We move loaded pallets between floor places, racks and an upper storey, and can't staff the night shift.
We want a driverless pallet stacker that shares the aisles with people on foot.

1. Pallets: 800 x 1,200 mm, entered from the 800 mm side. Each has two openings, 227.5 mm wide and 100 mm high, beside a 145 mm centre block, with no bottom board across them. Floor pallets stand 100 mm apart.
2. Load: 1,400 kg, centred 600 mm from the fork heels and up to 80 mm off the centre line. Full load to 2,900 mm fork height; 900 kg to 4,400 mm.
3. Travelling size: at most 1,350 mm wide and 2,900 mm high. Under low ceilings the forks must reach 1,500 mm without the truck growing taller.
4. Stacking at right angles from a 2,800 mm aisle, including 200 mm clearance.
5. Empty mass with battery: at most 1,600 kg, for the upper floor.
6. Short floor slopes of 5 %: it must drive them laden, and stand across them with any permitted load raised.
7. Travel at 1.5 m/s. Floor to 4,400 mm within 60 s.
8. An eight-hour shift on 24 V, with ten minutes of charging an hour. Our stations give 80 A through two flat plates on the truck's left side, one above the other, 76 mm between centres, their midpoint 350 mm above the floor.
9. Dry halls, 10 to 40 °C. ISO 3691-4 applies. The forks must come down by hand without power.
10. It carries our 24 inch touch monitor: 590 x 366 x 42 mm, VESA 100.
11. 300 trucks a year, at a works cost of €26,000 each and at most €80,000 of tooling.
12. The maker is a medium-sized industrial truck builder with machining, welding, sheet metal, coating and assembly. Its regular suppliers cover castings, forgings, plastics, rubber, gears, heat treatment, electronics and truck components.

---

**What the load asks for**

The payload weighs 13.7 kN. With forks 390 mm apart and the load 80 mm off centre, one fork carries (195 + 80)/390 = 70.5 %, or 9.7 kN. That is the case for forks, rails and legs.

**Legs that share the pallet's openings**

A counterbalanced truck needs no legs. Its front axle would lie about 250 mm behind the fork heels, so the load acts 850 mm out. If its own mass acts 700 mm behind that axle, it needs 1,400 x 850/700 = 1,700 kg merely to balance. That breaks the mass limit. Legs outside the pallet fail too, because neighbours stand only 100 mm apart and the leg I need is 120 mm wide.

So the legs lie under the forks and enter the same openings. Each is a solid bar of 120 x 50 mm, from 28 to 78 mm above the floor, with its upper edges milled off for the tip sensors' leads. A hollow section 60 mm high would be stronger, but would touch the crest of a slope (point 6). The worse leg takes 11.2 kN at its wheels, 779 mm from the chassis, which is 8.7 kN m. Over 46,400 mm3 that is 188 MPa, of which each pallet brings 149 MPa; S355 this thick yields at about 335 MPa. The fork is a channel over it, 180 mm wide, with its top at 90 mm. The price is that the truck can't enter pallets with boards across the bottom.

An 8 mm channel alone would see about 390 MPa at its root under 9.7 kN x 600 mm, more than S355 yields at. Two 18 mm bars inside it, beside the leg, bring that to about 146 MPa, and a root 72 mm deep instead of 60 mm to about 103 MPa. It is deepened downward only, as 4 mm part it from the leg and 10 mm from the pallet's boards.

Each leg ends in two 80 x 70 mm wheels on a rocking bogie, which share its load on uneven floors. A window in the fork clears them.

**Three rail sections under a 2,900 mm door**

One moving frame plus carriage lifts twice its stroke. To reach 4,400 mm it needs 2,155 mm of stroke. Roller spacing and ends add about 650 mm of rail, and the foot stands 113 mm up: about 2,920 mm, over the limit before any sensor is on top. Two moving frames and the carriage, with 1,600 mm each, reach 90 + 4,800 = 4,890 mm.

The rails are rolled channel, 136 x 48 x 14 mm. The load acts 738 mm behind their middle, so the worse rail takes 9.7 kN x 738 mm = 7.2 kN m. Over 95,500 mm3 that is 75 MPa. Rollers 460 mm apart guide each moving frame and the carriage. The inner frame's work hardest: the load hangs 832 mm from its chains, so the worse side sees about 17.5 kN a roller. Bronze pads, shimmed to 0.5 mm of play, take side thrust.

**Lifting the forks before the mast**

Screw drives would hold height well, but lowering by hand is simpler with oil and a valve. A 60 mm ram on the inner frame lifts the carriage by chains at 2:1. Two 40 mm cylinders outside the rails lift the middle frame, which draws up the inner one by chains.

One pump feeds all three, and pressure sets the order. With an estimated 156 kg of carriage, the ram needs 2 x 1,556 kg x 9.81 = 30.5 kN, or 108 bar. The main pair, with the frames, needs about 36 kN, or 143 bar. The ram therefore moves first and takes the forks to 1,690 mm while the mast stands still. The cylinders are rated at 45 and 40 kN at 160 bar.

The forks rise at 100 mm/s, then 110 mm/s, and reach 4,400 mm in about 41 s. The ram needs 28.3 cm2 x 50 mm/s = 8.5 l/min, which suits a 3 kW pump unit.

Cold oil matters when the empty forks come down, as they make only about 11 bar. The mast hose is therefore DN10; I estimate that it loses 6 bar at 10 °C.

**The head between pulleys and rods**

Each main chain pulley pulls the middle frame's head down with 17.1 kN, 197 mm inboard of a rod. That is 3.4 kN m. The head's 25 x 80 mm plate alone would see about 400 MPa. An 80 mm rib on top lowers this to about 105 MPa. With the load 80 mm off centre the worse pulley can pull 22.7 kN, which makes about 140 MPa.

**One wheel that drives and steers**

A single drive wheel that steers 90 degrees each way lets the truck turn about its load wheels. The bumper sweeps 1,649 mm and the pallet's far corner 633 mm; with 200 mm clearance the aisle is 2,482 mm. Two fixed drive wheels would put the turning point under the body, and the forks would swing wide.

Laden, rolling resistance of 2 % is about 556 N, or 64 N m at the 230 mm wheel. The 1.5 kW motor gives 105 N m through 24:1, at 1.5 m/s. A 5 % slope needs about 224 N m, which only the 350 N m peak covers, so slopes must be short.

Turning the wheel on the spot takes roughly 115 N m: 7.5 kN on the wheel, friction 0.7, 22 mm effective radius. A 400 W servo with 40:1 and 5:1 gears gives 200 N m, 400 at peak. A crossed-roller ring carries the unit. Its seat is milled in a 25 mm carrier that is screwed up, not welded, so welding can't distort it.

**Keeping upright on five supports**

The width limit lets the castors stand outside the body, 980 mm apart, in boxes beside the skirt. Inside it they would be about 680 mm apart. They are sprung, so the drive wheel keeps its grip over a hollow.

Height costs capacity. The load chart gives 1,400 kg up to 2,900 mm, falling evenly to 900 kg at 4,400 mm, where the lift ends. That is what the brief asks and no more, as a larger chart would cost margin against tipping. A pressure sensor and a height encoder let the safety controller enforce it.

**Power, people and the monitor**

The 24 V, 200 Ah battery holds 4.8 kWh, or 600 W over eight hours. Ten minutes at 80 A add 320 Wh each hour. Two copper plates on an insulating pad meet the station.

Scanners watch the front, both flanks and the lane between the legs. A bumper edge, fork tip sensors and three stop buttons join them in the stop circuit. The monitor sits in a 780 mm wide sheet housing, on a bridge with the VESA pattern.

**What 300 a year pays for**

Chassis, mast and carriage are laser-cut or plasma-cut plate and sawn section, welded and powder coated. Castings would need patterns and still need machining. Pins, hubs and pulleys are turned.

An injection mould for a hood 870 mm wide would, I estimate, eat the tooling sum. Hood, console and the sensor pod's shell are vacuum formed from ABS instead, which asks for draft, rounded corners and trimmed edges. Gearbox, motors, pump unit, cylinders, castors, rollers, sensors and controllers are bought.

**Leads that must move**

The traction motor turns with its wheel, so its leads hang in free loops from a clamp above. The hose and cable to the moving frames run over sheaves beside the chain pulleys. The hose's inside bend radius is 51.5 mm; it allows 51.

**Building and reaching things**

The welded chassis takes running gear, wired electrics plate and drives. Then come screen housing, the nested mast, pod, battery and covers. Four screws and two plugs free the skirt and open the drive to the front. Seven screws and one plug free the hood. The battery slides out sideways on plastic strips, up to a stop screw.

**Check against the brief**

The model doesn't yet include the change that point 6 requires before release: it still has the castors, boxes and charge plates 60 mm too far in.

1. Pallets: met. The forks keep 10 mm under the opening's top and 15 mm beside the outer block; steering that closely is to be tested.
2. Load and height: met by the chart, with 1,400 kg to 2,900 mm and 900 kg to 4,400 mm, and nothing to spare. Strength to be tested. With a 30 mm heel plate and a fork root 60 mm deep, I estimate up to 240 MPa at the fork's weld toe and the heel plate's corners with the load off centre. A usual weld toe, good for 90 MPa over two million loads, lasts 2,000,000 x (90/240)³ = 105,000 loads at 240 MPa, or 880 nights of 120 pallets, and a broken fork drops its load. The heel plate is therefore 40 mm thick, which with its 20 mm ribs gives 240 x (50/60)² = 167 MPa, and the root 72 mm deep, which gives 240 x 103/146 = 169 MPa. At 170 MPa they last 2,000,000 x (90/170)³ = 297,000 loads, or 2,470 nights. Both still need a fatigue test, and the legs' welds with them. The 120 pallets are my assumption: the buyer must give the number and the years of service, from which I set when forks and heel plate are replaced.
3. Size: met, 1,216 mm over the side sensors, or 1,336 mm once the castors move out (point 6), of 1,350 mm, and 2,619 mm of 2,900 mm over the lidar; 1,690 mm of fork height before the mast grows.
4. Aisle: met, 2,482 mm of 2,800 mm.
5. Mass: likely, but not shown. The specification takes 1,230 kg from stackers of its size; my sum of the pieces comes nearer 1,430 kg, and I estimate that the change in point 6 adds 20 kg. That makes 1,450 kg of 1,600 kg, too close for an estimate. To be weighed.
6. Slopes: torque met, at peak only. A sharp crest: met by calculation. Midway between drive and load wheels it rises 1,400/4 x 0.05 = 17.5 mm, too much for legs that clear the floor by only 18 mm before they bend under load. The solid legs clear it by 28 mm. They give 7 mm at their wheels, which lowers them by half as much midway, so 28 - 17.5 - 3.5 = 7 mm remain. The rear scanner hangs lower, 24 mm up, where 24 - 15.4 - 2.3 = 6 mm remain for worn tyres. The forks travel 100 mm up, which holds the pallet 90 mm over the floor. At a slope's foot the floor rises 491 x 0.05 = 25 mm under the pallet's far end, and I estimate that the bent legs and forks and the rollers' play lower that end by up to 20 mm, so 90 - 25 - 20 = 45 mm remain. The margin against tipping is missed. With 1,400 kg up to 3,300 mm I estimate 6.5 % at the worst point. The smaller chart brings the common centre of gravity from about 2.5 m down to 2.3 m, which gives 6.5 x 2.5/2.3 = 7.1 %, and the legs' bending takes 0.3 points back. That leaves 6.8 %, to be tested, only 1.8 points above the slope and too little near people. Before release the castors, with their boxes and the charge plates, must move out by 60 mm a side, which makes the truck 1,216 + 2 x 60 = 1,336 mm wide. The castors then stand 115 mm out from the side walls instead of 55 mm, so the boxes' strength, the place and view of the scanners in them, and the margin have to be worked out first. The raised mast would lean about 30 mm on hollow legs; the solid ones bend 1.39 times as far, so it leans up to 42 mm, which the controls must allow for.
7. Speeds: met by calculation, 1.5 m/s and 41 s of 60 s. Turns, raised forks and travel forks first are slower.
8. Shift: to be tested; the budget is a mean of 920 W. Station plates: met, 76 mm between centres and 350 mm up, on the left looking towards the forks.
9. Cold lowering, a shift at 40 °C and ISO 3691-4: to be tested. A sliver beside each stabiliser box, wide enough for a 39 mm circle, stays unseen. The standard's 70 mm test cylinder doesn't fit in it, but it stays open: when the boxes move out, the flank scanners must be placed to close it. Hand lowering: met, by a valve on the pump's block, reached with the hood off.
10. Monitor: met, in an opening of 594 x 370 mm, on VESA 100 holes.
11. Cost and tooling: not costed. Formed covers, cut plate, rolled rails and bought drives serve them, but quotes and working hours must still be set against €26,000 and €80,000.
12. Maker: met; it cuts, welds, turns and coats, and its suppliers make covers, gears and tyres.

design.py (build123d, millimetres) builds the pieces and their assembly, and ends with product, the parts list, where each made piece names the folder of its shop programs. Its other words: bodies: what moves as one, the first standing still; joins: how the copies of a body hold; joints: a tree, each at 0 in the pose drawn; stops: copies that meet at the end of a range; couples: gears, screws, belts and cables; rolls: how it runs on the floor; springs: their two ends; cables: drawn only; order: each copy with the way it comes from, and how far; show: about six seconds of the product at work; along: threaded on before the wire is fixed; carries: the load of its use; yearly: how many are made in a year; spec: the ratings, loads, sizes and flows of such a product; drives: what moves each axis; tools: tool points with their payload; unit: two parts of one bought reducer or screw. Part 1 of 7:

FILE: design.py
"""Driverless high-lift pallet stacker: 1,400 kg, triplex mast with full free lift, one steered drive wheel."""

import math
from functools import cache

from build123d import *


# ---- Body. The screen faces -y, the forks point to +y.
HALF = 435
NOSE_Y, NOSE_R = -278, 1400
CORNER_X, CORNER_Y, FACET_ANGLE, FACET_LEAN = 330, -238, 41, 5.5
DECK_Y, DECK_Z, DECK_SLOPE = 112, 1000, 3
SHOULDER_X, SHOULDER_Z = 395, 945

# ---- Hood and console, vacuum formed
HOOD_WALL, CONSOLE_WALL, BOND = 3, 3, 0.1
HOOD_Z, HOOD_REAR, HOOD_SIDE_Z, HOOD_BEVEL = 285, DECK_Y - 2, 930, (1.4, -0.13, 1)
HOOD_CORNER_R, HOOD_EDGE_R, HOOD_CLIP = 24, 14, (20, 45)
HOOD_RIB_FOOT, HOOD_RIB_FACE, HOOD_RIB_Y, HOOD_RIB_DROP, HOOD_RIB_R = (427, 940), (2, -0.16, 1), 76, 2, 8
CREASE_Z, CREASE, CREASE_HEIGHT = 402, 4, 10
FRONT_ROWS = ((0, CREASE_Z), (0, 600, 1500), (52, 880, 500), (135, 1080))  # set-back, height, blend radius
FACET_KNEE_Z, FACET_KNEE_R = 570, 600
RECESS_RIM_R = 9
RECESS_ROWS = ((1.5, 500), (2.5, 600, 1500), (62, 880, 500), (145, 1080))
RECESS_Z, RECESS_HALF, RECESS_R, RECESS_TILT, RECESS_SLOPE = (572, 895), (132, 204), 42, 8, 33
OPENING_Z, OPENING_HALF, OPENING_R = (860, 965), (255, 299), 20
CONSOLE_HALF, CONSOLE_SCREWS = 315, [(k * 270, 80) for k in (-1, 0, 1)]
PANEL_Y, PANEL_Z, PANEL_LEAN, PANEL_SIZE = -187, 930, 27, (250, 94, 2)
BUTTON_HOLE, STOP_AT = 22.5, (-92, 12)  # IEC 60947-5-1 panel hole
PANEL_SCREW_AT = (STOP_AT[0], -26)
BUTTONS_AT = [(-35 + 45 * column, v) for v in (22, -22) for column in range(4)]
BRACKET_T, BRACKET_Z, BRACKET_H, BRACKET_SCREW_Y, BRACKET_PITCH = 6, 480, 110, -105, 80
LAMP_ALONG, LAMP_Z, LAMP_SIZE, LAMP_SCREWS = 75, 720, (36, 200, 12), ((0, -86), (0, 86))
LED_BOARD, LED_ROOM, PCB_T = (24, 188), (21, 156, 7), 1.6

# ---- Chassis
WALL_T, BULKHEAD_T, FLOOR_T = 6, 8, 20
EDGE_BREAK = 0.3  # on cut edges that a hand meets
INSIDE = HALF - WALL_T
SKIRT_Z, SKIRT_INSET, SKIRT_ARC, SKIRT_HALF = (30, 335), 10, 12, 398
CLEAT_T, CLEAT_FROM, SKIRT_SCREWS_ALONG, SKIRT_SCREWS_Z = 8, 50, 72, (110, 255)
EDGE_LEAD_ANGLE, EDGE_LEAD_HOLE = 4.5, 20  # behind the bumper, under the scanner's plane
CASTOR_NOTCH_Y, FLANK_WAY = (-113, 55), (94, 168)  # in the side walls
BAY_Y, REAR_Y = DECK_Y + BULKHEAD_T, 314
BACK_Y = REAR_Y + BULKHEAD_T
FLOOR_Z = 78
FLOOR_TOP, SILL_Z = FLOOR_Z + FLOOR_T, 212
LOUVRE_Y, LOUVRE_Z, LOUVRE_PITCH, LOUVRE_SIZE, FAN_PITCH = 15, 535, 30, (72, 10), 105
SPEAKER_Y, SPEAKER_Z, SPEAKER_PITCH = 15, 835, 86
BAY_MID, BAY_DEPTH = (BAY_Y + REAR_Y) / 2, REAR_Y - BAY_Y
SHELF_TOP = SILL_Z - 10
DOOR_T, DOOR_Z, DOOR_SCREW_Z, DOOR_GRIP = 3, (SHELF_TOP, 931), 918, (60, 22, 890)  # grip: width, height, z
GUARD_T, GUARD_Y, GUARD_Z = WALL_T, 520, 850
BOX_X, BOX_Y, BOX_Z, BOX_TOP_T, BOX_CHAMFER = 590, (-165, 60, 320), 205, 12, 25
BOX_H = BOX_Z - BOX_TOP_T - SKIRT_Z[0]
BOX_SENSOR_Y, BOX_SENSOR_Z, BOX_EYE = 42, 88, (478, -118)
SCANNER_Y, SCANNER_WINDOW, VISOR_T, VISOR_Y = -280, (75, 62, 166), 12, (-316, -250)
SCANNER_SCREWS, NICHE_Y, NICHE_T = ((-20, -292), (20, -292)), -243, 3
VISOR_NOTCH_X, VISOR_NOTCH_D = 55, 16  # in the visor's rear edge, for the scanner's lead
SCANNER, SCAN_DROP = (62, 48, 86), 67  # side, height of its case, whole height; its beam's plane under its top
FLANK_SCANNER = (62, 38)  # along the box's rear wall, behind it
FLANK_WINDOW = (-85, 230, 20)  # from this y on the box's face, round the corner and so far along its rear wall; height
REAR_SCANNER_Y, REAR_SCANNER_Z, REAR_WINDOW, REAR_STOP = 362, 110, 68, (380, 935)
BUMPER_Z, BUMPER_H, BUMPER_T, BUMPER_GAP, BUMPER_END_Y, EDGE_DEPTH = 50, 30, 8, 26, -176, 22
CHARGER_Y, CHARGER_Z, CHARGER_SIZE, CHARGER_STAND, CHARGER_PAD_T = -45, 350, (180, 150), 40, 14
CONTACT_SIZE, CONTACT_PITCH, CONTACT_STUDS, CONTACT_SUNK, CHARGER_SCREWS = (130, 30, 8), 76, 90, 3, (148, 126)
LUG_T, LUG_OFFSET, LUG_L = 2, 14, 20  # right-angle cable lug
DUCTS = {"power": (-335, 925, 60), "signal": (-150, 925, 50), "hose": (130, 910, 40)}  # x, z, diameter
REAR_HOSE_Z, MANIFOLD_Z = 891, 765

# ---- Legs and wheels
FORK_X, LEG_W, LEG_H, LEG_BEVEL, LEG_END_Y = 195, 120, 50, 12, 1200
LEG_END_T, LEG_END_Z, CHEEK_T, CHEEK_END_Y, CHEEK_TOP = 15, 18, 12, 1425, 72
BOGIE_Y, BOGIE_PITCH, BOGIE_ROCK, ROCKER, BOGIE_BUSH, BOGIE_STOP = 1325, 110, 5, (44, 10), (20, 23), (30, 8)
LOAD_D, LOAD_W, LOAD_HUB_D, AXLE_D, AXLE_END_D, SPACER_T = 80, 70, 64, 20, 16, 2
TYRE_KEY = (8, 14, 2)  # from, to, depth of the groove on each half of the hub
BEARING_6204, SEAT_GRIP = (20, 47, 14), 0.02  # outer rings turn, so they are pressed in
CASTOR_X, CASTOR_Y, CASTOR_H, CASTOR_D, CASTOR_W, CASTOR_TRAIL = 490, -35, 190, 115, 55, 30
CASTOR_PLATE, CASTOR_SCREWS = (85, 115, 14), (60, 90)
# The drive wheel is rigid and each castor sprung: 300 N/mm, 1.5 kN as it stands, 3.8 mm each way to its stops.
CASTOR_ARM, CASTOR_SWING, CASTOR_STOP_R = 72, 3, 50
SPRING_WIRE, SPRING_D, SPRING_FREE, SPRING_FITTED, SPRING_RATE, SPRING_X = 7, 36, 81, 76, 150, 54

# ---- Steered drive
PLATE_WAY = (-380, -5, 34, 90)  # x, y, width, length
STEER_Y, WHEEL_D, WHEEL_W, RIM_D, WHEEL_PCD = -75, 230, 75, 190, 80
PLATE_Z, PLATE_T, PLATE_FRONT_Y, PLATE_BORE, SEAT_DEPTH = 345, 20, -215, 160, 8
PLATE_TOP = PLATE_Z + PLATE_T
CARRIER_T, CARRIER_GAP, CARRIER_HOLE, CARRIER_LUG = 25, 3, 20, (60, 22)  # lug: width, reach beyond its screw
CARRIER_HALF, CARRIER_BACK_Y, CARRIER_TONGUE = 140, 75, (-220, 58)  # the tongue carries the reducer: end, half width
CARRIER_SCREWS, CARRIER_Z = ((-120, -175), (120, -175), (75, 55)), PLATE_TOP - CARRIER_T
SLEW_BORE, SLEW_D, SLEW_H, SLEW_SPLIT, INNER_PCD, OUTER_PCD = 90, 210, 25, 148, 112, 187  # crossed-roller ring, sizes of RU148
SLEW_Z = CARRIER_Z + SEAT_DEPTH - SLEW_H
MODULE, RING_TEETH, PINION_TEETH, FACE, BACKLASH = 3, 90, 18, 25, 0.15
HUB_D, HUB_BORE, PILOT_H, GEAR_Z = 134, 60, 5, SLEW_Z - 3 - FACE
PINION_X = -MODULE * (RING_TEETH + PINION_TEETH) / 2
PINION_H, PINION_HUB_D, PINION_BORE, KEY_W, KEY_DEPTH = 46, 42, 22, 6, 3.5  # DIN 6885 key 6 x 6
PINION_WASHER = (34, 5)
LIMIT_R, SWITCH_ANGLE, STOP_ANGLE, STOP_PIN_D = 118, 96, 110, 16  # the switches trip at 92 degrees, the pins are met at 102
MOTOR_Z, MOTOR_FLANGE_D, MOTOR_PILOT_D, MOTOR_PCD = 392, 200, 130, 165  # IEC flange FF165
MOTOR_D, MOTOR_H, BRAKE_H, BRAKE_PCD, ENCODER_PCD = 136, 250, 50, 112, 68
LAY_X, HELICAL_RATIO, BEVEL_RATIO = 85, 4, 6
REDUCER_SIDE, REDUCER_H, REDUCER_PILOT, REDUCER_PCD, REDUCER_RATIO = 90, 105, 80, 100, 40
SERVO_SIDE, SERVO_H, SERVO_PCD = 60, 125, 70

# ---- Hydraulic unit and battery
PUMP_X, PUMP_Y, PUMP_PAD_T, PUMP_FOOT, PUMP_SCREWS = 295, -10, 2, (244, 220, 6), (218, 180)
PUMP_SEAT = 1.6  # the screws clamp through washers, which squeeze the pad by a fifth
TANK, VALVE_BLOCK, PUMP_MOTOR_D, PUMP_MOTOR_H = (190, 220, 270), (130, 130, 70), 124, 205
MANIFOLD, MANIFOLD_SCREWS, BORE_D, BORE_Y = (80, 32, 64), (58, 44), 11, 16
HOSE_D, HOSE_BORE, HOSE_BEND_R, HOSE_END_L = 17, 9.5, 60, 44  # thermoplastic mast hose ISO 3949 R18, DN10, 210 bar, least inside radius 51
PORT_D, PORT_DEPTH, PORT_STUD, SPOT_FACE = 18, 14, 12, (26, 1)  # ISO 9974 ports and studs M18 x 1.5
GAUGE_PORT_D, PRESSURE_SENSOR_L = 14, 42  # ISO 9974 port M14 x 1.5
UNION_D, UNION_HOLE, UNION_HEAD, UNION_TAIL, UNION_NUT_H = 26, 27, 16, 12, 8
CLIP_REACH, CLIP_T, WALL_CLIP = 22, 2, (240, 500)  # DIN 3016 clips; x, z on the rear wall
BATTERY, BATTERY_LUG, BATTERY_SCREW_Z, BATTERY_STOP_X = (650, 184, 555), (90, 40, 8), 55, 402
CLAMP_T, CLAMP_LEG, CLAMP_SCREWS = 8, 60, 80
STRIP_W, STRIP_T, STRIP_Y, STRIP_SCREWS_X, STRIP_SUNK = 25, 12, 78, (-390, -130, 130, 390), 1
BATTERY_Z = SHELF_TOP + STRIP_T

# ---- Mast
RAIL_Y, RAIL_TRACK, RAIL_H, RAIL_WALL, RAIL_GAP = 410, 108, 48, 14, 3  # the tracks of rollers and pads are masked from paint, and greased
RAIL_W = RAIL_TRACK + 2 * RAIL_WALL
RAIL_MID, RAIL_BACK = RAIL_Y + RAIL_W / 2, RAIL_Y + RAIL_W
OUTER_X = 336
MIDDLE_X, INNER_X, CARRIAGE_X = (OUTER_X - k * (RAIL_H + RAIL_GAP) for k in (1, 2, 3))
FOOT_T, TIE_T, INNER_FOOT_T = 15, 25, 45
OUTER_Z, MOVING_Z = (FLOOR_TOP + FOOT_T, 2360), (135, 2365)
STROKE = 1600  # of each stage
ROLLER_D, ROLLER_BORE, ROLLER_W, ROLLER_Z = 107.4, 35, 24, (210, 670)  # picked from graded sizes for 0.3 to 0.6 of play in the track
STUB_D, STUB_SHOULDER, PAD_D, PAD_T, PAD_SPIGOT, PAD_SHIM_T = 24, 5, 44, 6.5, 16, 1
STOP_BLOCK, STOP_SCREW_PITCH = (104, 32, 20), 76
GUIDE_D, GUIDE_PLAY, GUIDE_SHIM = 30, 0.5, (16, 22, 1)  # DIN 988 shim, chosen from 0.1 to 2 thick
STOP_Z = ROLLER_Z[1] + STROKE + ROLLER_D / 2
STOP_SCREW_Z = STOP_Z + STOP_BLOCK[1] / 2
OUTER_STOP_SCREW_Z = STOP_SCREW_Z + 3  # the cylinders end their stroke first
MAST_BOLTS = [(side * x, y) for side in (-1, 1) for x, y in ((255, 362), (298, 362), (392, 523))]
STAY_Z, STAY_T, STAY_BOLT = GUARD_Z, 20, (362, 362)
LOW_TIE_Z, LOW_TIE_Y, HIGH_TIE_Z, HIGH_TIE_Y, HIGH_TIE_ARM_Y = 1975, (250, 325), 2268, (185, 260), 370
TIE_CLAMP_X, TIE_CLAMP, TIE_CLAMP_PITCH, RAIL_CLIP = -85, (44, 14, 20), 24, (20, 1742)  # clip: from the rail's back, height
FRAME_T, FRAME_TOP, FRAME_STEP_Z, FRAME_FRONT_Y, FRAME_BACK_Y, LIFTING_EYE = 10, 2425, 2340, 162, 284, (282, 2215, 60)
BEAM_T, BEAM_H, BEAM_DEPTH = 6, 80, 98
HEAD_Y, EAR_X, EAR_BACK_Y = (278, 358), 425, 525
HOLDING_X, TIE_HOLDING_Y, HEAD_HOLDING_Y = 255, 285, 305  # holes that hold lower tie and middle head on the router
RIB_T, RIB_H, RIB_TIP_H, RIB_KNEE, RIB_TIP = 12, 80, 20, (297, 334), (385, 440)
CYL_X, CYL_Y, CYL_D, ROD_D, CYL_TOP, SPIGOT_D = 392, 470, 56, 40, 2275, 24
SADDLE_Z, SADDLE_RISES, SADDLE_PITCH, STRAP_T = 1950, (0, 40), 100, 3
SADDLE_PLAY, ROD_HOLE, ROD_END_PLAY, BALL_SEAT = 4, 30, 0.5, (25, 28, 44, 15)  # DIN 6319 pair for M24: both bores, outside, height
SWITCH_ROOM, SWITCH_BEYOND = 18, 12  # a mast switch's axis: from the rail's flange, past the end of its roller's travel
MAST_SWITCH_Y = RAIL_BACK - RAIL_WALL - SWITCH_ROOM
MAST_SWITCHES_Z = (ROLLER_Z[1] + STROKE + SWITCH_BEYOND, ROLLER_Z[0] - SWITCH_BEYOND)  # mast right up, mast down
CHAIN_X, CHAIN_D, PULLEY_Y, PULLEY_Z = 195, 15, 337, 2294
PULLEY_TREAD_D, PULLEY_RIM_D = 80, 100  # ISO 4347: five pitches of leaf chain BL534
PULLEY_R = (PULLEY_TREAD_D + CHAIN_D) / 2
SHEAVE_BEARING, PULLEY_CHEEK_T, PULLEY_SPACER = (25, 47, 30), 12, 6  # SL04 5005
PULLEY_SHIM, SHIM_ROOM, KEEPER_T = (25, 35, 1.2), 1.5, 10  # DIN 988 shims, chosen from 0.1 to 2 thick for 0.2 to 0.8 of end play
HOSE_SHEAVE, CABLE_SHEAVE = (24, 2 * HOSE_BEND_R - HOSE_D, 132), (20, 91, 110)  # width, root, rim
PIN_HEAD = (34, 5)
ANCHOR_THREAD, ANCHOR_TOP, ANCHOR_PIN = 125, 45, (4, 24, 6)  # pin: diameter, length, from the end
ANCHOR_RISES = (70, 50, 70, 30)  # thread above the tie, the inner foot, the ram's shelf, the carriage: each chain can be shortened by 55
INNER_TIE, INNER_TIES_Z, SHELF_Z = (2 * (INNER_X - RAIL_H), 100, 12), (990, 2300), 975
INNER_TIE_BACK = RAIL_Y + INNER_TIE[2]
RAM_Y, RAM_D, RAM_ROD_D, RAM_TOP, RAM_CHAIN_X, RAM_PORT_Z, RAM_PORT_TURN = 490, 76, 60, 1160, 66, 215, 32
CROSSHEAD, CROSSHEAD_Z, CROSS_PIN_Z = (90, 50, 106), 1200, 1247
CHAIN_GUARD, CHAIN_GUARD_PITCH = (224, 70, 6), 50
INNER_FOOT_TOP = MOVING_Z[0] + INNER_FOOT_T
CLIP_POST, CLIP_Z, GLAND_D = (20, 8), 340, 16  # EN 62444 glands M16 x 1.5

# ---- Carriage and forks, for 800 x 1200 pallets
HEEL_T, HEEL_TOP, BACKREST_T, BACKREST_TOP = 40, 330, 10, 760
BACKREST_HOLES = (456, 370)  # pitches of the holes that hold it on the router
FORK_HOLES = [(0, 250), (0, 890)]  # hold a fork on the router
HEEL_RIB, HEEL_NOTCH, HEEL_CLEAR = (34, 162, 20), (60, 70), 10  # the ribs pass this far behind rails, head and feet
HEEL_ARCH_R = 12  # corners of the arches over the legs, at the forks' roots
HEEL_Y = RAIL_BACK + HEEL_CLEAR + HEEL_RIB[2]
FORK_Y, FORK_L, FORK_W, FORK_H, FORK_END_H, FORK_T, FORK_Z = HEEL_Y + HEEL_T, 1150, 180, 72, 60, 8, 90  # deeper at the root
FORK_WINDOW, FORK_NOSE, TIP_T, TIP_HALF = (70, 110, FORK_Y + 995), 90, 20, 55
WHEEL_WINDOW, FORK_BAR_T, FORK_BAR_L, TIP_SENSOR_Y = (80, 200, BOGIE_Y), 18, 880, FORK_Y + 1085
CARRIAGE_T, CARRIAGE_TOP, LUG_Z = 20, 720, 280
PALLET_SENSOR, SENSOR_PITCH, JUNCTION_AT, DRAW_WIRE_AT, CARRIAGE_BOX_PITCH = (62, 118), 32, (-128, 250), (128, 250), 100

# ---- Screen housing
HOUSING_HALF, HOUSING_DEPTH, HOUSING_T, HOUSING_LEG, HOUSING_GAP_Z = 390, 75, 2, 38, 1070
HOUSING_EAVES, HOUSING_RIDGE, HOUSING_CORNER_R, HOUSING_CROWN_R = 1595, 1640, 65, 1800
HOUSING_MID = DECK_Y + HOUSING_DEPTH / 2
LEG_X, LEG_SCREW_PITCH, LEG_WAY, LEG_FOOT_T = HOUSING_HALF - HOUSING_LEG / 2, 42, 20, 10
SCREEN, PICTURE, SCREEN_Z, VESA = (590, 366, 42), (518, 300), 1296, 100  # VESA MIS-D 100
POST_D, BRIDGE_POSTS = 12, (660, 60)
COVER_POSTS = ((-330, 1098), (330, 1098), (-330, 1550), (330, 1550), (0, 1590), (0, 1092))
BEACON_Z, BEACON, BEACON_PITCH = 1385, (44, 100, 32), 70
ANTENNA_Z, ANTENNA_L, ANTENNA_PITCH = 1480, 222, 40

# ---- Sensor pod
POD_Z, POD_H, POD_HALF, POD_WALL, POD_DRAFT = 2400, 176, 205, 3, 4
POD_NOSE_Y, POD_CHEEK_Y, POD_BACK_Y, POD_SHOULDER = 4, 140, 262, (135, 125)
POD_SLOT, POD_SLOT_Z, POD_FLOOR_T = (20, 90), 112, 4
POD_SCREWS, POD_FEET, POD_WAY = (183, 223), ((-110, 185), (110, 185), (-110, 236), (110, 236)), (-155, 218)
LIDAR_Y, LIDAR_D, LIDAR_PITCH, LIDAR_POST_H, LIDAR_POSTS = 190, 80, 70, 95, ((-62, 155), (62, 155), (0, 236))
CAMERA, CAMERA_Y, CAMERA_PITCH = (90, 25, 25), 76, 46
FLOOR_CAMERA_Y, HUB_AT, HUB, HUB_PITCH = CAMERA_Y + 16, (-118, 145), (56, 36, 30), 72

# ---- Electrics plate, and the units on it: x, z of the middle; width, height, depth
MOUNT_T, MOUNT_X, MOUNT_Z = 6, (-400, 160), (395, 880)
MOUNT_Y = DECK_Y - MOUNT_T
MOUNT_BOLTS = [(x, z) for x in (MOUNT_X[0] + 14, MOUNT_X[1] - 14) for z in (MOUNT_Z[0] + 14, MOUNT_Z[1] - 14)]
UNITS = {
    "Traction controller": (-265, 480, 200, 140, 50),
    "Steering drive": (-40, 480, 150, 100, 45),
    "Pump controller": (98, 497, 110, 140, 50),
    "Main contactor": (-250, 630, 90, 60, 50),
    "Charge contactor": (-350, 630, 90, 60, 50),
    "Main fuse": (-325, 770, 130, 44, 35),
    "Charge fuse": (-340, 705, 80, 30, 25),
    "Steering fuse": (-115, 705, 80, 30, 25),
    "Minus bar": (-300, 575, 186, 30, 25),
    "Plus bar": (-228, 693, 134, 30, 25),
    "Precharge relay": (-295, 835, 90, 50, 35),
    "Computer": (35, 785, 210, 130, 52),
}
DIN_Z, DIN_X, DIN_L = 630, -25, 340  # EN 60715 rail, 35 x 7.5
MODULES = {"Control fuse": (-160, 18), "Converter": (-118, 54), "Terminal block": (-35, 100), "Safety controller": (72, 100)}  # x, width
MODULE_H, MODULE_DEPTH = 90, 56
IO_AT, IO_BOARD, IO_SCREWS, IO_STAND, IO_HEADERS = (-165, 785), (150, 100), (138, 88), 10, ((-30, -39), (30, -39), (30, 39), (-30, 39))
POWER_D, MOTOR_LEAD_D, CHARGE_D, TRUNK_D, SIGNAL_D, THIN_D = 12, 10, 9, 8, 4, 3
SERVO_LEAD_D, FEED_D = 9, 7  # 3 x 2.5 mm2 to the steering motor, 2 x 1.5 mm2 from the converter
STUD_BOSS, STUD_FREE = 4, 18  # an M8 stud takes two lugs, a washer and its nut
# The leads of the turning motor: x and diameter in their clamp
SWIVEL_LEADS = {"U": (-265, MOTOR_LEAD_D), "V": (-233, MOTOR_LEAD_D), "W": (-201, MOTOR_LEAD_D), "brake": (-188, SIGNAL_D), "encoder": (-178, SIGNAL_D), "speed": (-168, SIGNAL_D)}
LEAD_Y, LEAD_Z, LEAD_CLAMP_X, LEAD_CLAMP_T, LEAD_GRIP, LEAD_POSTS_X = -8, 722, (-278, -158), 12, 0.6, (-249, -217)
PLUG_X, PLUG_Z, PLUG = -225, 850, (108, 70, 33)
HOOD_PLUG_X, HOOD_PLUG_Z, HOOD_PLUG, HOOD_PLUG_PITCH, SPLITTER, SPLITTER_Y = -70, 960, (60, 30, 26), 76, (120, 40, 24), -70


# ---------------------------------------------------------------- modelling helpers

X, Y, Z = Vector(1, 0, 0), Vector(0, 1, 0), Vector(0, 0, 1)
SIDES = (-1, 1)
BOTTOM = (Align.CENTER, Align.CENTER, Align.MIN)
CUT = Mode.SUBTRACT
CLEAR = {3: 3.4, 4: 4.5, 5: 5.5, 6: 6.6, 8: 9, 10: 11, 12: 13.5, 16: 17.5}  # ISO 273, medium
PITCH = {3: 0.5, 4: 0.7, 5: 0.8, 6: 1, 8: 1.25, 10: 1.5, 12: 1.75, 14: 1.5, 16: 2, 18: 1.5}


def sin(degrees):
    return math.sin(math.radians(degrees))


def cos(degrees):
    return math.cos(math.radians(degrees))


def tan(degrees):
    return math.tan(math.radians(degrees))


def at(x, y, z, axis=Z):
    """A place whose own z points along axis; its x is the truck's x, or y if the axis lies along x."""
    return Plane((x, y, z), x_dir=Y if abs(axis.X) > 0.99 else X, z_dir=axis).location


def grid(width, height, x=0, y=0):
    return [(x + i * width / 2, y + j * height / 2) for i in SIDES for j in SIDES]


def circle_of(pcd, count, start=0, x=0, y=0):
    return [(x + pcd / 2 * cos(start + 360 * k / count), y + pcd / 2 * sin(start + 360 * k / count)) for k in range(count)]


def both_sides(half):
    """The right half of an outline, followed by its mirror image."""
    return [*half, *((-x, *rest) for x, *rest in reversed(half) if x)]


def blended(corners, closed=False):
    """Lines through corners (x, y), with an arc at each (x, y, radius)."""
    points, edges, ends = [Vector(c[:2]) for c in corners], [], []
    for k, (corner, p) in enumerate(zip(corners, points)):
        if len(corner) > 2 and corner[2]:
            u, v = (points[k - 1] - p).normalized(), (points[(k + 1) % len(points)] - p).normalized()
            reach = corner[2] / tan(u.get_angle(v) / 2)
            ends.append((p + u * reach, p + v * reach, -u))
        else:
            ends.append((p, p, None))
    for k, (start, end, heading) in enumerate(ends):
        if heading is not None:
            edges.append(Edge.make_tangent_arc(start, heading, end))
        following = ends[(k + 1) % len(ends)][0]
        if (closed or k + 1 < len(ends)) and (following - end).length > 1e-6:
            edges.append(Edge.make_line(end, following))
    return edges


def shifted(corners, by):
    """An open line of corners moved to its right; the arcs keep their centres."""
    points, out = [Vector(c[:2]) for c in corners], []
    ways = [(b - a).normalized() for a, b in zip(points, points[1:])]
    for corner, p, u, v in zip(corners, points, [ways[0], *ways], [*ways, ways[-1]]):
        right = Vector(u.Y + v.Y, -u.X - v.X)
        q = p + right * (by / right.dot(Vector(u.Y, -u.X)))
        out.append((q.X, q.Y, corner[2] + math.copysign(1, u.cross(v).Z) * by if len(corner) > 2 and corner[2] else 0))
    return out


def outline(corners, plane=Plane.XY):
    """A sketch inside corners (x, y) or (x, y, radius), facing along the plane's normal."""
    turning = sum(a[0] * b[1] - b[0] * a[1] for a, b in zip(corners, [*corners[1:], corners[0]]))
    return Face(Wire(blended(corners if turning > 0 else corners[::-1], closed=True))).moved(plane.location)


def rounded(width, height, radius, x=0, y=0, plane=Plane.XY):
    return outline([(x + i * width / 2, y + j * height / 2, radius) for i, j in ((-1, -1), (1, -1), (1, 1), (-1, 1))], plane)


def folded(corners, thickness, plane=Plane.XY):
    """The section of bent sheet: corners give one face, the metal lies to their right."""
    return outline([*corners, *shifted(corners, thickness)[::-1]], plane)


def turned(corners, place=Location(), mode=Mode.ADD):
    """Revolves corners (radius, z) about the z of place."""
    revolve(outline(corners, Plane.XZ).moved(place), Axis.Z.located(place), mode=mode)


def bosses(d, height, spots=((0, 0),), plane=Plane.XY, mode=Mode.ADD):
    """Cylinders that stand on the plane."""
    with Locations(*(plane.location * Pos(*spot) for spot in spots)):
        Cylinder(d / 2, height, align=BOTTOM, mode=mode)


def holes(d, depth, spots=((0, 0),), plane=Plane.XY):
    """Holes from the plane along its normal."""
    bosses(d, depth, spots, plane, CUT)


def tapped(d, depth, spots=((0, 0),), plane=Plane.XY):
    """Blind threads down from the plane, with the drilled end under them."""
    core, end = (d - PITCH[d]) / 2, depth + 2 * PITCH[d]
    for spot in spots:
        turned([(0, 0), (d / 2, 0), (d / 2, -depth), (core, -depth), (core, -end), (0, -end)], plane.location * Pos(*spot), CUT)


def countersunk(d, depth, spots, plane):
    """Holes down from the plane for ISO 10642 screws."""
    rim, bore = 1.12 * d, CLEAR[d] / 2
    for spot in spots:
        turned([(0, 1), (rim + 1, 1), (bore, bore - rim), (bore, -depth - 1), (0, -depth - 1)], plane.location * Pos(*spot), CUT)


def tube_corners(outside, bore, z0, z1, lead=0.5):
    """The half section of a ring or pin with its edges broken."""
    r, b = outside / 2, bore / 2
    inner = [(b + lead, z1), (b, z1 - lead), (b, z0 + lead), (b + lead, z0)] if bore else [(0, z1), (0, z0)]
    return [(r - lead, z0), (r, z0 + lead), (r, z1 - lead), (r - lead, z1), *inner]


def level(z):
    return Plane.XY.offset(z)


def hexagon(across, height, z=0, mode=Mode.ADD):
    extrude(outline(circle_of(across / cos(30), 6), level(z)), height, mode=mode)


def gear_outline(teeth):
    """Involute teeth of 20 degrees, the first on +x."""
    pitch = MODULE * teeth / 2
    base, root, tip = pitch * cos(20), pitch - 1.25 * MODULE, pitch + MODULE

    def involute(r):
        roll = math.sqrt(max(r / base, 1) ** 2 - 1)
        return roll - math.atan(roll)

    def point(r, tooth, flank):
        a = 2 * math.pi * tooth / teeth + flank * ((math.pi * MODULE / 2 - BACKLASH) / (2 * pitch) + involute(pitch) - involute(r))
        return Vector(r * math.cos(a), r * math.sin(a))

    start, edges = max(base, root), []
    radii = (start, (start + tip) / 2, tip)
    for k in range(teeth):
        for flank in SIDES:
            edges.append(Edge.make_three_point_arc(*(point(r, k, flank) for r in radii)))
            if start > root:
                edges.append(Edge.make_line(point(root, k, flank), point(start, k, flank)))
        edges.append(Edge.make_three_point_arc(point(tip, k, -1), point(tip, k, 0), point(tip, k, 1)))
        edges.append(Edge.make_line(point(root, k, 1), point(root, k + 1, -1)))
    return Face(Wire(edges))


# ---------------------------------------------------------------- hood and console

TOP_PLANE = Plane((0, HOOD_REAR, DECK_Z), x_dir=X, z_dir=(0, -sin(DECK_SLOPE), cos(DECK_SLOPE)))
PANEL_PLANE = Plane((0, PANEL_Y, PANEL_Z), x_dir=X, z_dir=(0, -cos(PANEL_LEAN), sin(PANEL_LEAN)))
CONSOLE_INSET = HOOD_WALL + BOND
TRIM = 12  # formed beyond each trimmed edge


def facet_point(along, inset=0, side=1):
    """In plan, a point of the corner facet's upright part."""
    return (side * (CORNER_X + along * cos(FACET_ANGLE) - inset * sin(FACET_ANGLE)), CORNER_Y + along * sin(FACET_ANGLE) + inset * cos(FACET_ANGLE))


def facet_at_x(x, inset):
    return facet_point((x - facet_point(0, inset)[0]) / cos(FACET_ANGLE), inset)


def lamp_plane(side):
    outward = Vector(side * sin(FACET_ANGLE), -cos(FACET_ANGLE), 0)
    origin = (*facet_point(LAMP_ALONG, (LAMP_Z - FACET_KNEE_Z) * tan(FACET_LEAN), side), LAMP_Z)
    return Plane(origin, x_dir=Z.cross(outward), z_dir=outward * cos(FACET_LEAN) + Z * sin(FACET_LEAN))


def behind(rows, inset, depth, plane):
    """The sketch of what lies behind an upright profile."""
    line = shifted(rows, inset)
    return outline([(line[0][0], rows[0][1]), *line[1:], (depth, line[-1][1]), (depth, rows[0][1])], plane)


def bowed(rows, inset):
    """A profile swept along the bow of the front."""
    axis = Axis((0, NOSE_Y + NOSE_R, 0), Z)
    return Solid.revolve(behind(rows, inset, 600, Plane((0, NOSE_Y, 0), x_dir=Y, z_dir=X)).rotate(axis, -40), 80, axis)


def drafted_block(half, bottom):
    """The flanks and underside of a forming tool, which widen toward the rear."""
    front, rear = NOSE_Y - TRIM, HOOD_REAR + TRIM
    spread = (rear - front) * tan(5)
    ends = [outline(both_sides([(half + more, bottom - more), (half + more, DECK_Z + 90)]), Plane.XZ.offset(-y)) for y, more in ((front, 0), (rear, spread))]
    return Solid.make_loft([end.outer_wire() for end in ends], ruled=True)


@cache
def hood_body(inset):
    """The hood as a solid, inset from its skin."""
    facet_rows = ((0, CREASE_Z), (0, FACET_KNEE_Z, FACET_KNEE_R), (500 * tan(FACET_LEAN), FACET_KNEE_Z + 500))
    crease_z = CREASE_Z + inset * (math.hypot(CREASE, CREASE_HEIGHT) - CREASE_HEIGHT) / CREASE
    with BuildPart() as body:
        add(bowed(FRONT_ROWS, inset))
        for side in SIDES:
            inward = Vector(-side * sin(FACET_ANGLE), cos(FACET_ANGLE), 0)
            extrude(behind(facet_rows, inset, 1200, Plane(facet_point(0, 0, side), x_dir=inward, z_dir=inward.cross(Z))), 1200, both=True, mode=Mode.INTERSECT)
        split(bisect_by=level(crease_z), keep=Keep.TOP)
        split(bisect_by=Plane.XZ.offset(-HOOD_REAR - 2 * TRIM), keep=Keep.TOP)
        corners = [e for e in body.edges() if CORNER_X - 30 < abs(e.center().X) < HALF and e.center().Y < 0 and e.bounding_box().size.Z > 5]
        fillet(corners, HOOD_CORNER_R - inset)
        # The band under the crease steps in.
        waist = body.faces().sort_by(Axis.Z)[0].outer_wire()
        band = Face(waist.offset_2d(-CREASE, Kind.INTERSECTION)).moved(Pos(0, 0, -CREASE_HEIGHT))
        add(Solid.make_loft([waist, band.outer_wire()], ruled=True))
        extrude(band, CREASE_Z - HOOD_Z + 60, dir=-Z)
        add(drafted_block(HALF + 3 * TRIM, HOOD_Z - TRIM), mode=Mode.INTERSECT)
        split(bisect_by=TOP_PLANE.offset(-inset), keep=Keep.BOTTOM)
        for side in SIDES:
            split(bisect_by=Plane((side * HALF, HOOD_REAR, HOOD_SIDE_Z), z_dir=(side * HOOD_BEVEL[0], *HOOD_BEVEL[1:])).offset(-inset), keep=Keep.BOTTOM)
        shoulders = [e for e in body.edges().filter_by(GeomType.LINE) if e.center().Z > DECK_Z - 25 and e.bounding_box().size.Y > 150]
        fillet(shoulders, HOOD_CORNER_R - inset)
        brow = [e for f in body.faces() if f.normal_at().Z > 0.5 and abs(f.normal_at().Y) < 0.2 for e in f.edges() if e.bounding_box().max.Y < 0]
        fillet(set(brow), HOOD_EDGE_R - inset)
        add(recess(inset), mode=CUT)
        fillet(body.edges(Select.NEW), RECESS_RIM_R - inset)
        add([shoulder_rib(side, inset) for side in SIDES])
    return body.part


def shoulder_rib(side, inset):
    """The step at the rear of a shoulder, which rises to meet the deck."""
    (x, z), (across, *lean) = HOOD_RIB_FOOT, HOOD_RIB_FACE
    with BuildPart(mode=Mode.PRIVATE) as rib:
        extrude(rounded(100, 100, 0, side * (x - 30), z + 30, Plane.XZ.offset(-HOOD_REAR - TRIM)), HOOD_REAR + TRIM - HOOD_RIB_Y - inset)
        split(bisect_by=TOP_PLANE.offset(-HOOD_RIB_DROP - inset), keep=Keep.BOTTOM)
        split(bisect_by=Plane((side * x, HOOD_REAR, z), z_dir=(side * across, *lean)).offset(-inset), keep=Keep.BOTTOM)
        fillet(rib.edges() - rib.faces().sort_by(Axis.Y)[-1].edges(), HOOD_RIB_R - inset)
    return rib.part


def recess(inset):
    """The shield-shaped hollow in the front, with sloping walls."""
    plane = Plane((0, NOSE_Y + 10, RECESS_Z[0]), x_dir=X, z_dir=(0, -cos(RECESS_TILT), sin(RECESS_TILT)))
    height = (RECESS_Z[1] - RECESS_Z[0]) / cos(RECESS_TILT)
    shield = [(0, 0), (-RECESS_HALF[0], 0, RECESS_R), (-RECESS_HALF[1], height, RECESS_R), (RECESS_HALF[1], height, RECESS_R), (RECESS_HALF[0], 0, RECESS_R), (0, 0)]
    rims = [outline(shifted(shield, -out / tan(RECESS_SLOPE) - inset / sin(RECESS_SLOPE))[1:-1], plane.offset(out)).outer_wire() for out in (-20, 22)]
    return Solid.make_loft(rims, ruled=True) - bowed(RECESS_ROWS, inset)


def opening_corners():
    return both_sides([(OPENING_HALF[0], OPENING_Z[0], OPENING_R), (OPENING_HALF[1], OPENING_Z[1], OPENING_R), (OPENING_HALF[1], DECK_Z + 20)])


def make_hood():
    with BuildPart() as hood:
        add(hood_body(0))
        add(hood_body(HOOD_WALL), mode=CUT)
        trim = both_sides([(HALF - HOOD_CLIP[0], HOOD_Z), (HALF, HOOD_Z + HOOD_CLIP[1]), (HALF, DECK_Z + 10)])
        extrude(outline(trim, Plane.XZ.offset(-HOOD_REAR)), 500, mode=Mode.INTERSECT)
        extrude(outline(opening_corners(), Plane.XZ), 300, both=True, mode=CUT)
        for side in SIDES:
            holes(CLEAR[4], 10, LAMP_SCREWS, lamp_plane(side).offset(-8))
            holes(12, 10, plane=lamp_plane(side).offset(-8))
    return hood.part


@cache
def console_body(inset):
    with BuildPart() as body:
        add(bowed(FRONT_ROWS, CONSOLE_INSET + inset))
        add(drafted_block(CONSOLE_HALF + TRIM, OPENING_Z[0] - TRIM), mode=Mode.INTERSECT)
        split(bisect_by=PANEL_PLANE.offset(-inset), keep=Keep.BOTTOM)
        split(bisect_by=TOP_PLANE.offset(-CONSOLE_INSET - inset), keep=Keep.BOTTOM)
        top = body.faces().sort_by(Axis.Z)[-1]
        fillet([e for e in top.edges() if e.center().Y < -100], HOOD_EDGE_R - CONSOLE_INSET - inset)
    return body.part


def console_screw_places():
    return [TOP_PLANE.offset(-CONSOLE_INSET).location * Pos(x, y - HOOD_REAR) for x, y in CONSOLE_SCREWS]


def make_console():
    with BuildPart() as console:
        add(console_body(0))
        add(console_body(CONSOLE_WALL), mode=CUT)
        extrude(outline(both_sides([(CONSOLE_HALF, OPENING_Z[0] + 0.5), (CONSOLE_HALF, DECK_Z)]), Plane.XZ.offset(-HOOD_REAR)), 500, mode=Mode.INTERSECT)
        holes(BUTTON_HOLE, 10, [STOP_AT, *BUTTONS_AT], PANEL_PLANE.offset(-8))
        holes(CLEAR[4], 10, [PANEL_SCREW_AT], PANEL_PLANE.offset(-8))
        for place in console_screw_places():
            holes(CLEAR[6], 10, plane=Plane(place).offset(-8))
    return console.part


def make_button_plate():
    with BuildPart() as plate:
        extrude(rounded(*PANEL_SIZE[:2], 4), PANEL_SIZE[2])
        holes(BUTTON_HOLE, PANEL_SIZE[2], [STOP_AT, *BUTTONS_AT])
        holes(CLEAR[4], PANEL_SIZE[2], [PANEL_SCREW_AT])
    return plate.part


def make_hood_bracket():
    """Bonded inside a corner facet, screwed to the side wall"""
    corner = facet_at_x(INSIDE, CONSOLE_INSET)
    with BuildPart() as bracket:
        extrude(folded([(INSIDE, BRACKET_SCREW_Y + 16), (*corner, 2 * BRACKET_T), facet_point(50, CONSOLE_INSET)], BRACKET_T), BRACKET_H / 2, both=True)
        holes(6, BRACKET_T, [(BRACKET_SCREW_Y, k * BRACKET_PITCH / 2) for k in SIDES], Plane.YZ.offset(INSIDE - BRACKET_T))
    return bracket.part


def make_console_bracket():
    """Welded to the bulkhead under the console's rear edge"""
    under = TOP_PLANE.offset(-CONSOLE_INSET - CONSOLE_WALL)
    tip, corner = (under.from_local_coords((0, y)) for y in (-48, (DECK_Y - under.origin.Y) / cos(DECK_SLOPE)))
    with BuildPart() as bracket:
        extrude(folded([(tip.Y, tip.Z), (corner.Y, corner.Z, 2 * BRACKET_T), (DECK_Y, DECK_Z - 45)], BRACKET_T, Plane.YZ), 20, both=True)
        holes(6, 10, [(0, CONSOLE_SCREWS[0][1] - HOOD_REAR)], under.offset(-8))
    return bracket.part


def make_lamp_lens():
    width, length, height = LAMP_SIZE
    with BuildPart() as lens:
        extrude(rounded(width, length, 12), height)
        chamfer(lens.edges().group_by(Axis.Z)[-1], 2)
        extrude(rounded(LED_BOARD[0] + 0.6, LED_BOARD[1] + 0.6, 6), PCB_T, mode=CUT)
        extrude(rounded(*LED_ROOM[:2], 6), LED_ROOM[2], mode=CUT)
        holes(CLEAR[4], height, LAMP_SCREWS)
    return lens.part


def make_lamp_board():
    with BuildPart() as board:
        extrude(rounded(*LED_BOARD, 6), PCB_T)
        holes(4.3, PCB_T, LAMP_SCREWS)
    return board.part


# ---------------------------------------------------------------- sensor pod

POD_FLANK = Plane((POD_HALF, 0, 0), x_dir=Y, z_dir=(cos(POD_DRAFT), 0, sin(POD_DRAFT)))
POD_SCREW_Z = 18


def pod_plan(inset):
    half = [(POD_HALF, POD_BACK_Y, 30), (POD_HALF, POD_CHEEK_Y, 45)]
    line = [(0, POD_BACK_Y), *half, (0, POD_NOSE_Y, 110), *((-x, y, r) for x, y, r in half[::-1]), (0, POD_BACK_Y)]
    return shifted(line, inset)[1:-1]


@cache
def pod_body(inset):
    """A prow with drafted walls and sloping shoulders."""
    x, z = POD_SHOULDER
    roof = [(-POD_HALF - 20, z - 20), (-x, POD_H, 90), (x, POD_H, 90), (POD_HALF + 20, z - 20)]
    with BuildPart() as body:
        loft([outline(pod_plan(inset / cos(POD_DRAFT) + h * tan(POD_DRAFT)), level(h)) for h in (-TRIM, POD_H + 1)], ruled=True)
        extrude(outline([*shifted(roof, inset), (POD_HALF + 20, -50), (-POD_HALF - 20, -50)], Plane.XZ), -400, mode=Mode.INTERSECT)
        fillet([e for e in body.edges() if e.bounding_box().min.Z > POD_H / 2 and (e.bounding_box().size.X > 1 or abs(e.center().X) > POD_HALF - 20)], 10 - inset)
    return body.part


def pod_screw_places():
    right = [POD_FLANK.location * Pos(y, POD_SCREW_Z) for y in POD_SCREWS]
    return [*right, *(Pos(0, sum(POD_SCREWS)) * Rot(0, 0, 180) * place for place in right)]


def make_pod_shell():
    with BuildPart() as shell:
        add(pod_body(0))
        add(pod_body(POD_WALL), mode=CUT)
        split(bisect_by=level(1), keep=Keep.TOP)
        extrude(rounded(*POD_SLOT, 6, y=POD_SLOT_Z, plane=Plane.XZ), -80, mode=CUT)
        holes(LIDAR_D + 6, 20, [(0, LIDAR_Y)], level(POD_H - 10))
        for place in pod_screw_places():
            holes(CLEAR[4], 8, plane=Plane(place).offset(-6))
    return shell.part


CAMERA_SCREWS = [(side * 14, CAMERA_Y - 18) for side in SIDES]
HUB_SCREWS_AT = [(HUB_AT[0] + side * HUB_PITCH / 2, HUB_AT[1]) for side in SIDES]


def make_pod_floor():
    t, edge = POD_FLOOR_T, POD_HALF - POD_WALL / cos(POD_DRAFT)
    first, last = POD_SCREWS[0] - 10, POD_SCREWS[1] + 10
    lip = (edge - 30 * tan(POD_DRAFT), 30)
    with BuildPart() as floor:
        extrude(outline(pod_plan(POD_WALL + 0.7)), t)
        for side in SIDES:
            extrude(rounded(24, last - first + 2 * t, 0, side * edge, (first + last) / 2), t, mode=CUT)
        extrude(folded([lip, (edge, 0, 2 * t), (-edge, 0, 2 * t), (-lip[0], lip[1])], t, Plane.XZ.offset(-last)), last - first)
        extrude(rounded(80, 14, 5, y=FLOOR_CAMERA_Y), t, mode=CUT)
        holes(22, t, [POD_WAY])
        holes(CLEAR[6], t, [*POD_FEET, *LIDAR_POSTS])
        holes(4, t, [*CAMERA_SCREWS, *HUB_SCREWS_AT])
        for place in pod_screw_places():
            holes(4, 8, plane=Plane(place).offset(-8))
    return floor.part


# ---------------------------------------------------------------- chassis

FRONT, SIDE = Plane.XZ, Plane.YZ  # plates on FRONT grow toward -y, on SIDE toward +x
DECK_LINE = [(-HALF, SHOULDER_Z), (-SHOULDER_X, DECK_Z, 2 * WALL_T), (SHOULDER_X, DECK_Z, 2 * WALL_T), (HALF, SHOULDER_Z)]
LEG_SCREWS = [(side * LEG_X, HOUSING_MID + k * LEG_SCREW_PITCH / 2) for side in SIDES for k in SIDES]
CLAMP_X = BATTERY[0] / 2 + CLAMP_LEG - 18
MANIFOLD_X, HOSE_DUCT_Z = DUCTS["hose"][:2]
PLUG_SCREWS = [(PLUG_X - 10, PLUG_Z + k * 14) for k in SIDES]
HOOD_PLUG_SCREWS = [(HOOD_PLUG_X + k * HOOD_PLUG_PITCH / 2, HOOD_PLUG_Z) for k in SIDES]
STRIP_SCREWS = [(x, k * STRIP_Y) for k in SIDES for x in STRIP_SCREWS_X]
SCANNER_HOLES = [(x, y - SCANNER_Y) for x, y in SCANNER_SCREWS]


def make_floor():
    with BuildPart() as floor:
        extrude(outline(both_sides([(INSIDE, DECK_Y), (INSIDE, RAIL_BACK)])), FLOOR_T)
        holes(16, FLOOR_T, MAST_BOLTS)
        holes(44, FLOOR_T, [(side * CYL_X, CYL_Y) for side in SIDES])  # clear the barrels' screws
        extrude(rounded(REAR_WINDOW, REAR_WINDOW, 10, y=REAR_SCANNER_Y), FLOOR_T, mode=CUT)
    return floor.part


def cross_wall():
    """The outline of both walls of the battery bay, which carry the deck."""
    _, _, corner, tip = shifted(DECK_LINE, WALL_T)
    shoulder = tip[1] + (tip[0] - INSIDE) * (corner[1] - tip[1]) / (tip[0] - corner[0])
    return outline(both_sides([(INSIDE, FLOOR_TOP), (INSIDE, shoulder), corner]), FRONT)


def make_bulkhead():
    with BuildPart() as wall:
        extrude(cross_wall(), BULKHEAD_T)
        for x, z, d in DUCTS.values():
            holes(d, BULKHEAD_T, [(x, z)], FRONT)
        holes(6, BULKHEAD_T, MOUNT_BOLTS, FRONT)
        holes(5, BULKHEAD_T, HOOD_PLUG_SCREWS, FRONT)
    return wall.part


def make_rear_wall():
    with BuildPart() as wall:
        extrude(cross_wall(), BULKHEAD_T)
        extrude(rounded(2 * HALF, GUARD_Z - SILL_Z, 0, y=(GUARD_Z + SILL_Z) / 2, plane=FRONT), BULKHEAD_T)
        for x, z, d in (DUCTS["signal"], (MANIFOLD_X, REAR_HOSE_Z, DUCTS["hose"][2])):
            holes(d, BULKHEAD_T, [(x, z)], FRONT)
        holes(BUTTON_HOLE, BULKHEAD_T, [(side * REAR_STOP[0], REAR_STOP[1]) for side in SIDES], FRONT)
        holes(6, BULKHEAD_T, [*grid(*MANIFOLD_SCREWS, MANIFOLD_X, MANIFOLD_Z), *((side * WALL_CLIP[0], WALL_CLIP[1]) for side in SIDES)], FRONT)
        holes(CLEAR[5], BULKHEAD_T, PLUG_SCREWS, FRONT)
    return wall.part

def side_wall():
    """What both side walls share: the edge follows the hood, the notches clear the castor and the battery's lug."""
    band_y, waist_y = (facet_at_x(HALF, HOOD_WALL + 1 + step)[1] for step in (CREASE, 0))
    top_z = lambda y: HOOD_SIDE_Z - 7 + (y - HOOD_REAR) * -HOOD_BEVEL[1]
    brow_y = waist_y + (top_z(-100) - FACET_KNEE_Z) * tan(FACET_LEAN) / cos(FACET_ANGLE)
    notch_z, notch_y = BOX_Z - BOX_TOP_T - 4, CASTOR_NOTCH_Y
    front = [(brow_y, top_z(brow_y), 20), (waist_y, FACET_KNEE_Z, FACET_KNEE_R), (waist_y, CREASE_Z + 4), (band_y, CREASE_Z - CREASE_HEIGHT + 2), (band_y, SKIRT_Z[0])]
    foot = [(notch_y[0], SKIRT_Z[0]), (notch_y[0], notch_z, 10), (notch_y[1], notch_z, 10), (notch_y[1], SKIRT_Z[0]), (BACK_Y, SKIRT_Z[0])]
    extrude(outline([*front, *foot, (BACK_Y, SILL_Z), (BAY_Y, SILL_Z, 3), (BAY_Y, top_z(BAY_Y))], SIDE), WALL_T)
    extrude(rounded(BATTERY_LUG[1] + 12, 2 * (SILL_Z - SHELF_TOP), 3, BAY_MID, SILL_Z, SIDE), WALL_T, mode=CUT)
    holes(22, WALL_T, [FLANK_WAY], SIDE)
    for k in range(-2, 3):
        louvre = Plane(SIDE.location * Pos(LOUVRE_Y + k * LOUVRE_PITCH, LOUVRE_Z) * Rot(0, 0, 50))
        extrude(rounded(*LOUVRE_SIZE, LOUVRE_SIZE[1] / 2, plane=louvre), WALL_T, mode=CUT)
    holes(CLEAR[6], WALL_T, BRACKET_SCREWS, SIDE)


BRACKET_SCREWS = [(BRACKET_SCREW_Y, BRACKET_Z + k * BRACKET_PITCH / 2) for k in SIDES]
SPEAKER_SCREWS = [(SPEAKER_Y, SPEAKER_Z + k * SPEAKER_PITCH / 2) for k in SIDES]
FAN_SCREWS = grid(FAN_PITCH, FAN_PITCH, LOUVRE_Y, LOUVRE_Z)
CHARGER_WAYS = [(CHARGER_Y + CONTACT_STUDS / 2 - LUG_OFFSET, CHARGER_Z + k * CONTACT_PITCH / 2) for k in SIDES]


def make_right_wall():
    with BuildPart() as wall:
        side_wall()
        grille = [(SPEAKER_Y, SPEAKER_Z), *circle_of(30, 6, 0, SPEAKER_Y, SPEAKER_Z), *circle_of(60, 12, 15, SPEAKER_Y, SPEAKER_Z)]
        holes(9, WALL_T, grille, SIDE)
        holes(4, WALL_T, SPEAKER_SCREWS, SIDE)
    return wall.part


def make_left_wall():
    with BuildPart() as wall:
        side_wall()
        holes(4, WALL_T, FAN_SCREWS, SIDE)
        holes(22, WALL_T, CHARGER_WAYS, SIDE)
    return wall.part


def make_deck():
    with BuildPart() as deck:
        extrude(folded(DECK_LINE, WALL_T, FRONT.offset(-BACK_Y)), BACK_Y - DECK_Y)
        holes(CLEAR[8], WALL_T, LEG_SCREWS, level(DECK_Z - WALL_T))
        holes(LEG_WAY, WALL_T, [(side * LEG_X, HOUSING_MID) for side in SIDES], level(DECK_Z - WALL_T))
    return deck.part


def make_battery_shelf():
    """Runs from wall to wall, under the sills: the doors stand on it"""
    with BuildPart() as shelf:
        extrude(rounded(2 * INSIDE, BAY_DEPTH, 0), BULKHEAD_T)
        holes(8, BULKHEAD_T, grid(2 * CLAMP_X, CLAMP_SCREWS))
        holes(6, BULKHEAD_T, STRIP_SCREWS)
        holes(10, BULKHEAD_T, [(side * BATTERY_STOP_X, 0) for side in SIDES])
    return shelf.part


STRIP_L = 2 * (INSIDE - DOOR_T) - 1


def make_slide_strip():
    """The battery slides on two of these with 150 N; their ends keep the doors against the sills"""
    with BuildPart() as strip:
        extrude(rounded(STRIP_L, STRIP_W, 0), STRIP_T)
        for x in STRIP_SCREWS_X:
            countersunk(6, STRIP_T, [(x, 0)], level(STRIP_T - STRIP_SUNK))
    return strip.part


def make_battery_clamp():
    with BuildPart() as clamp:
        extrude(folded([(CLAMP_LEG, 0), (0, 0, 2.5 * CLAMP_T), (0, STRIP_T + BATTERY_SCREW_Z + 20)], CLAMP_T, FRONT), CLAMP_SCREWS / 2 + 18, both=True)
        holes(CLEAR[8], CLAMP_T, [(CLAMP_X - BATTERY[0] / 2, k * CLAMP_SCREWS / 2) for k in SIDES])
        holes(CLEAR[8], CLAMP_T, [(0, STRIP_T + BATTERY_SCREW_Z)], SIDE)
    return clamp.part


def make_door_bar():
    with BuildPart() as bar:
        extrude(rounded(BAY_DEPTH, 24, 0, plane=SIDE), BULKHEAD_T)
        holes(8, BULKHEAD_T, plane=SIDE)
    return bar.part


def make_battery_door():
    """Stands on the shelf behind the sill, and is lifted out by its grip; one screw shuts it."""
    with BuildPart() as door:
        extrude(rounded(BAY_DEPTH - 3, DOOR_Z[1] - DOOR_Z[0], 5, y=sum(DOOR_Z) / 2, plane=SIDE), DOOR_T)
        holes(CLEAR[8], DOOR_T, [(0, DOOR_SCREW_Z)], SIDE)
        extrude(rounded(*DOOR_GRIP[:2], 10, y=DOOR_GRIP[2], plane=SIDE), DOOR_T, mode=CUT)
    return door.part


def make_mast_guard():
    with BuildPart() as guard:
        extrude(outline([(BACK_Y, FLOOR_Z), (GUARD_Y, FLOOR_Z, 10), (GUARD_Y, GUARD_Z, 25), (BACK_Y, GUARD_Z)], SIDE), GUARD_T)
    return guard.part
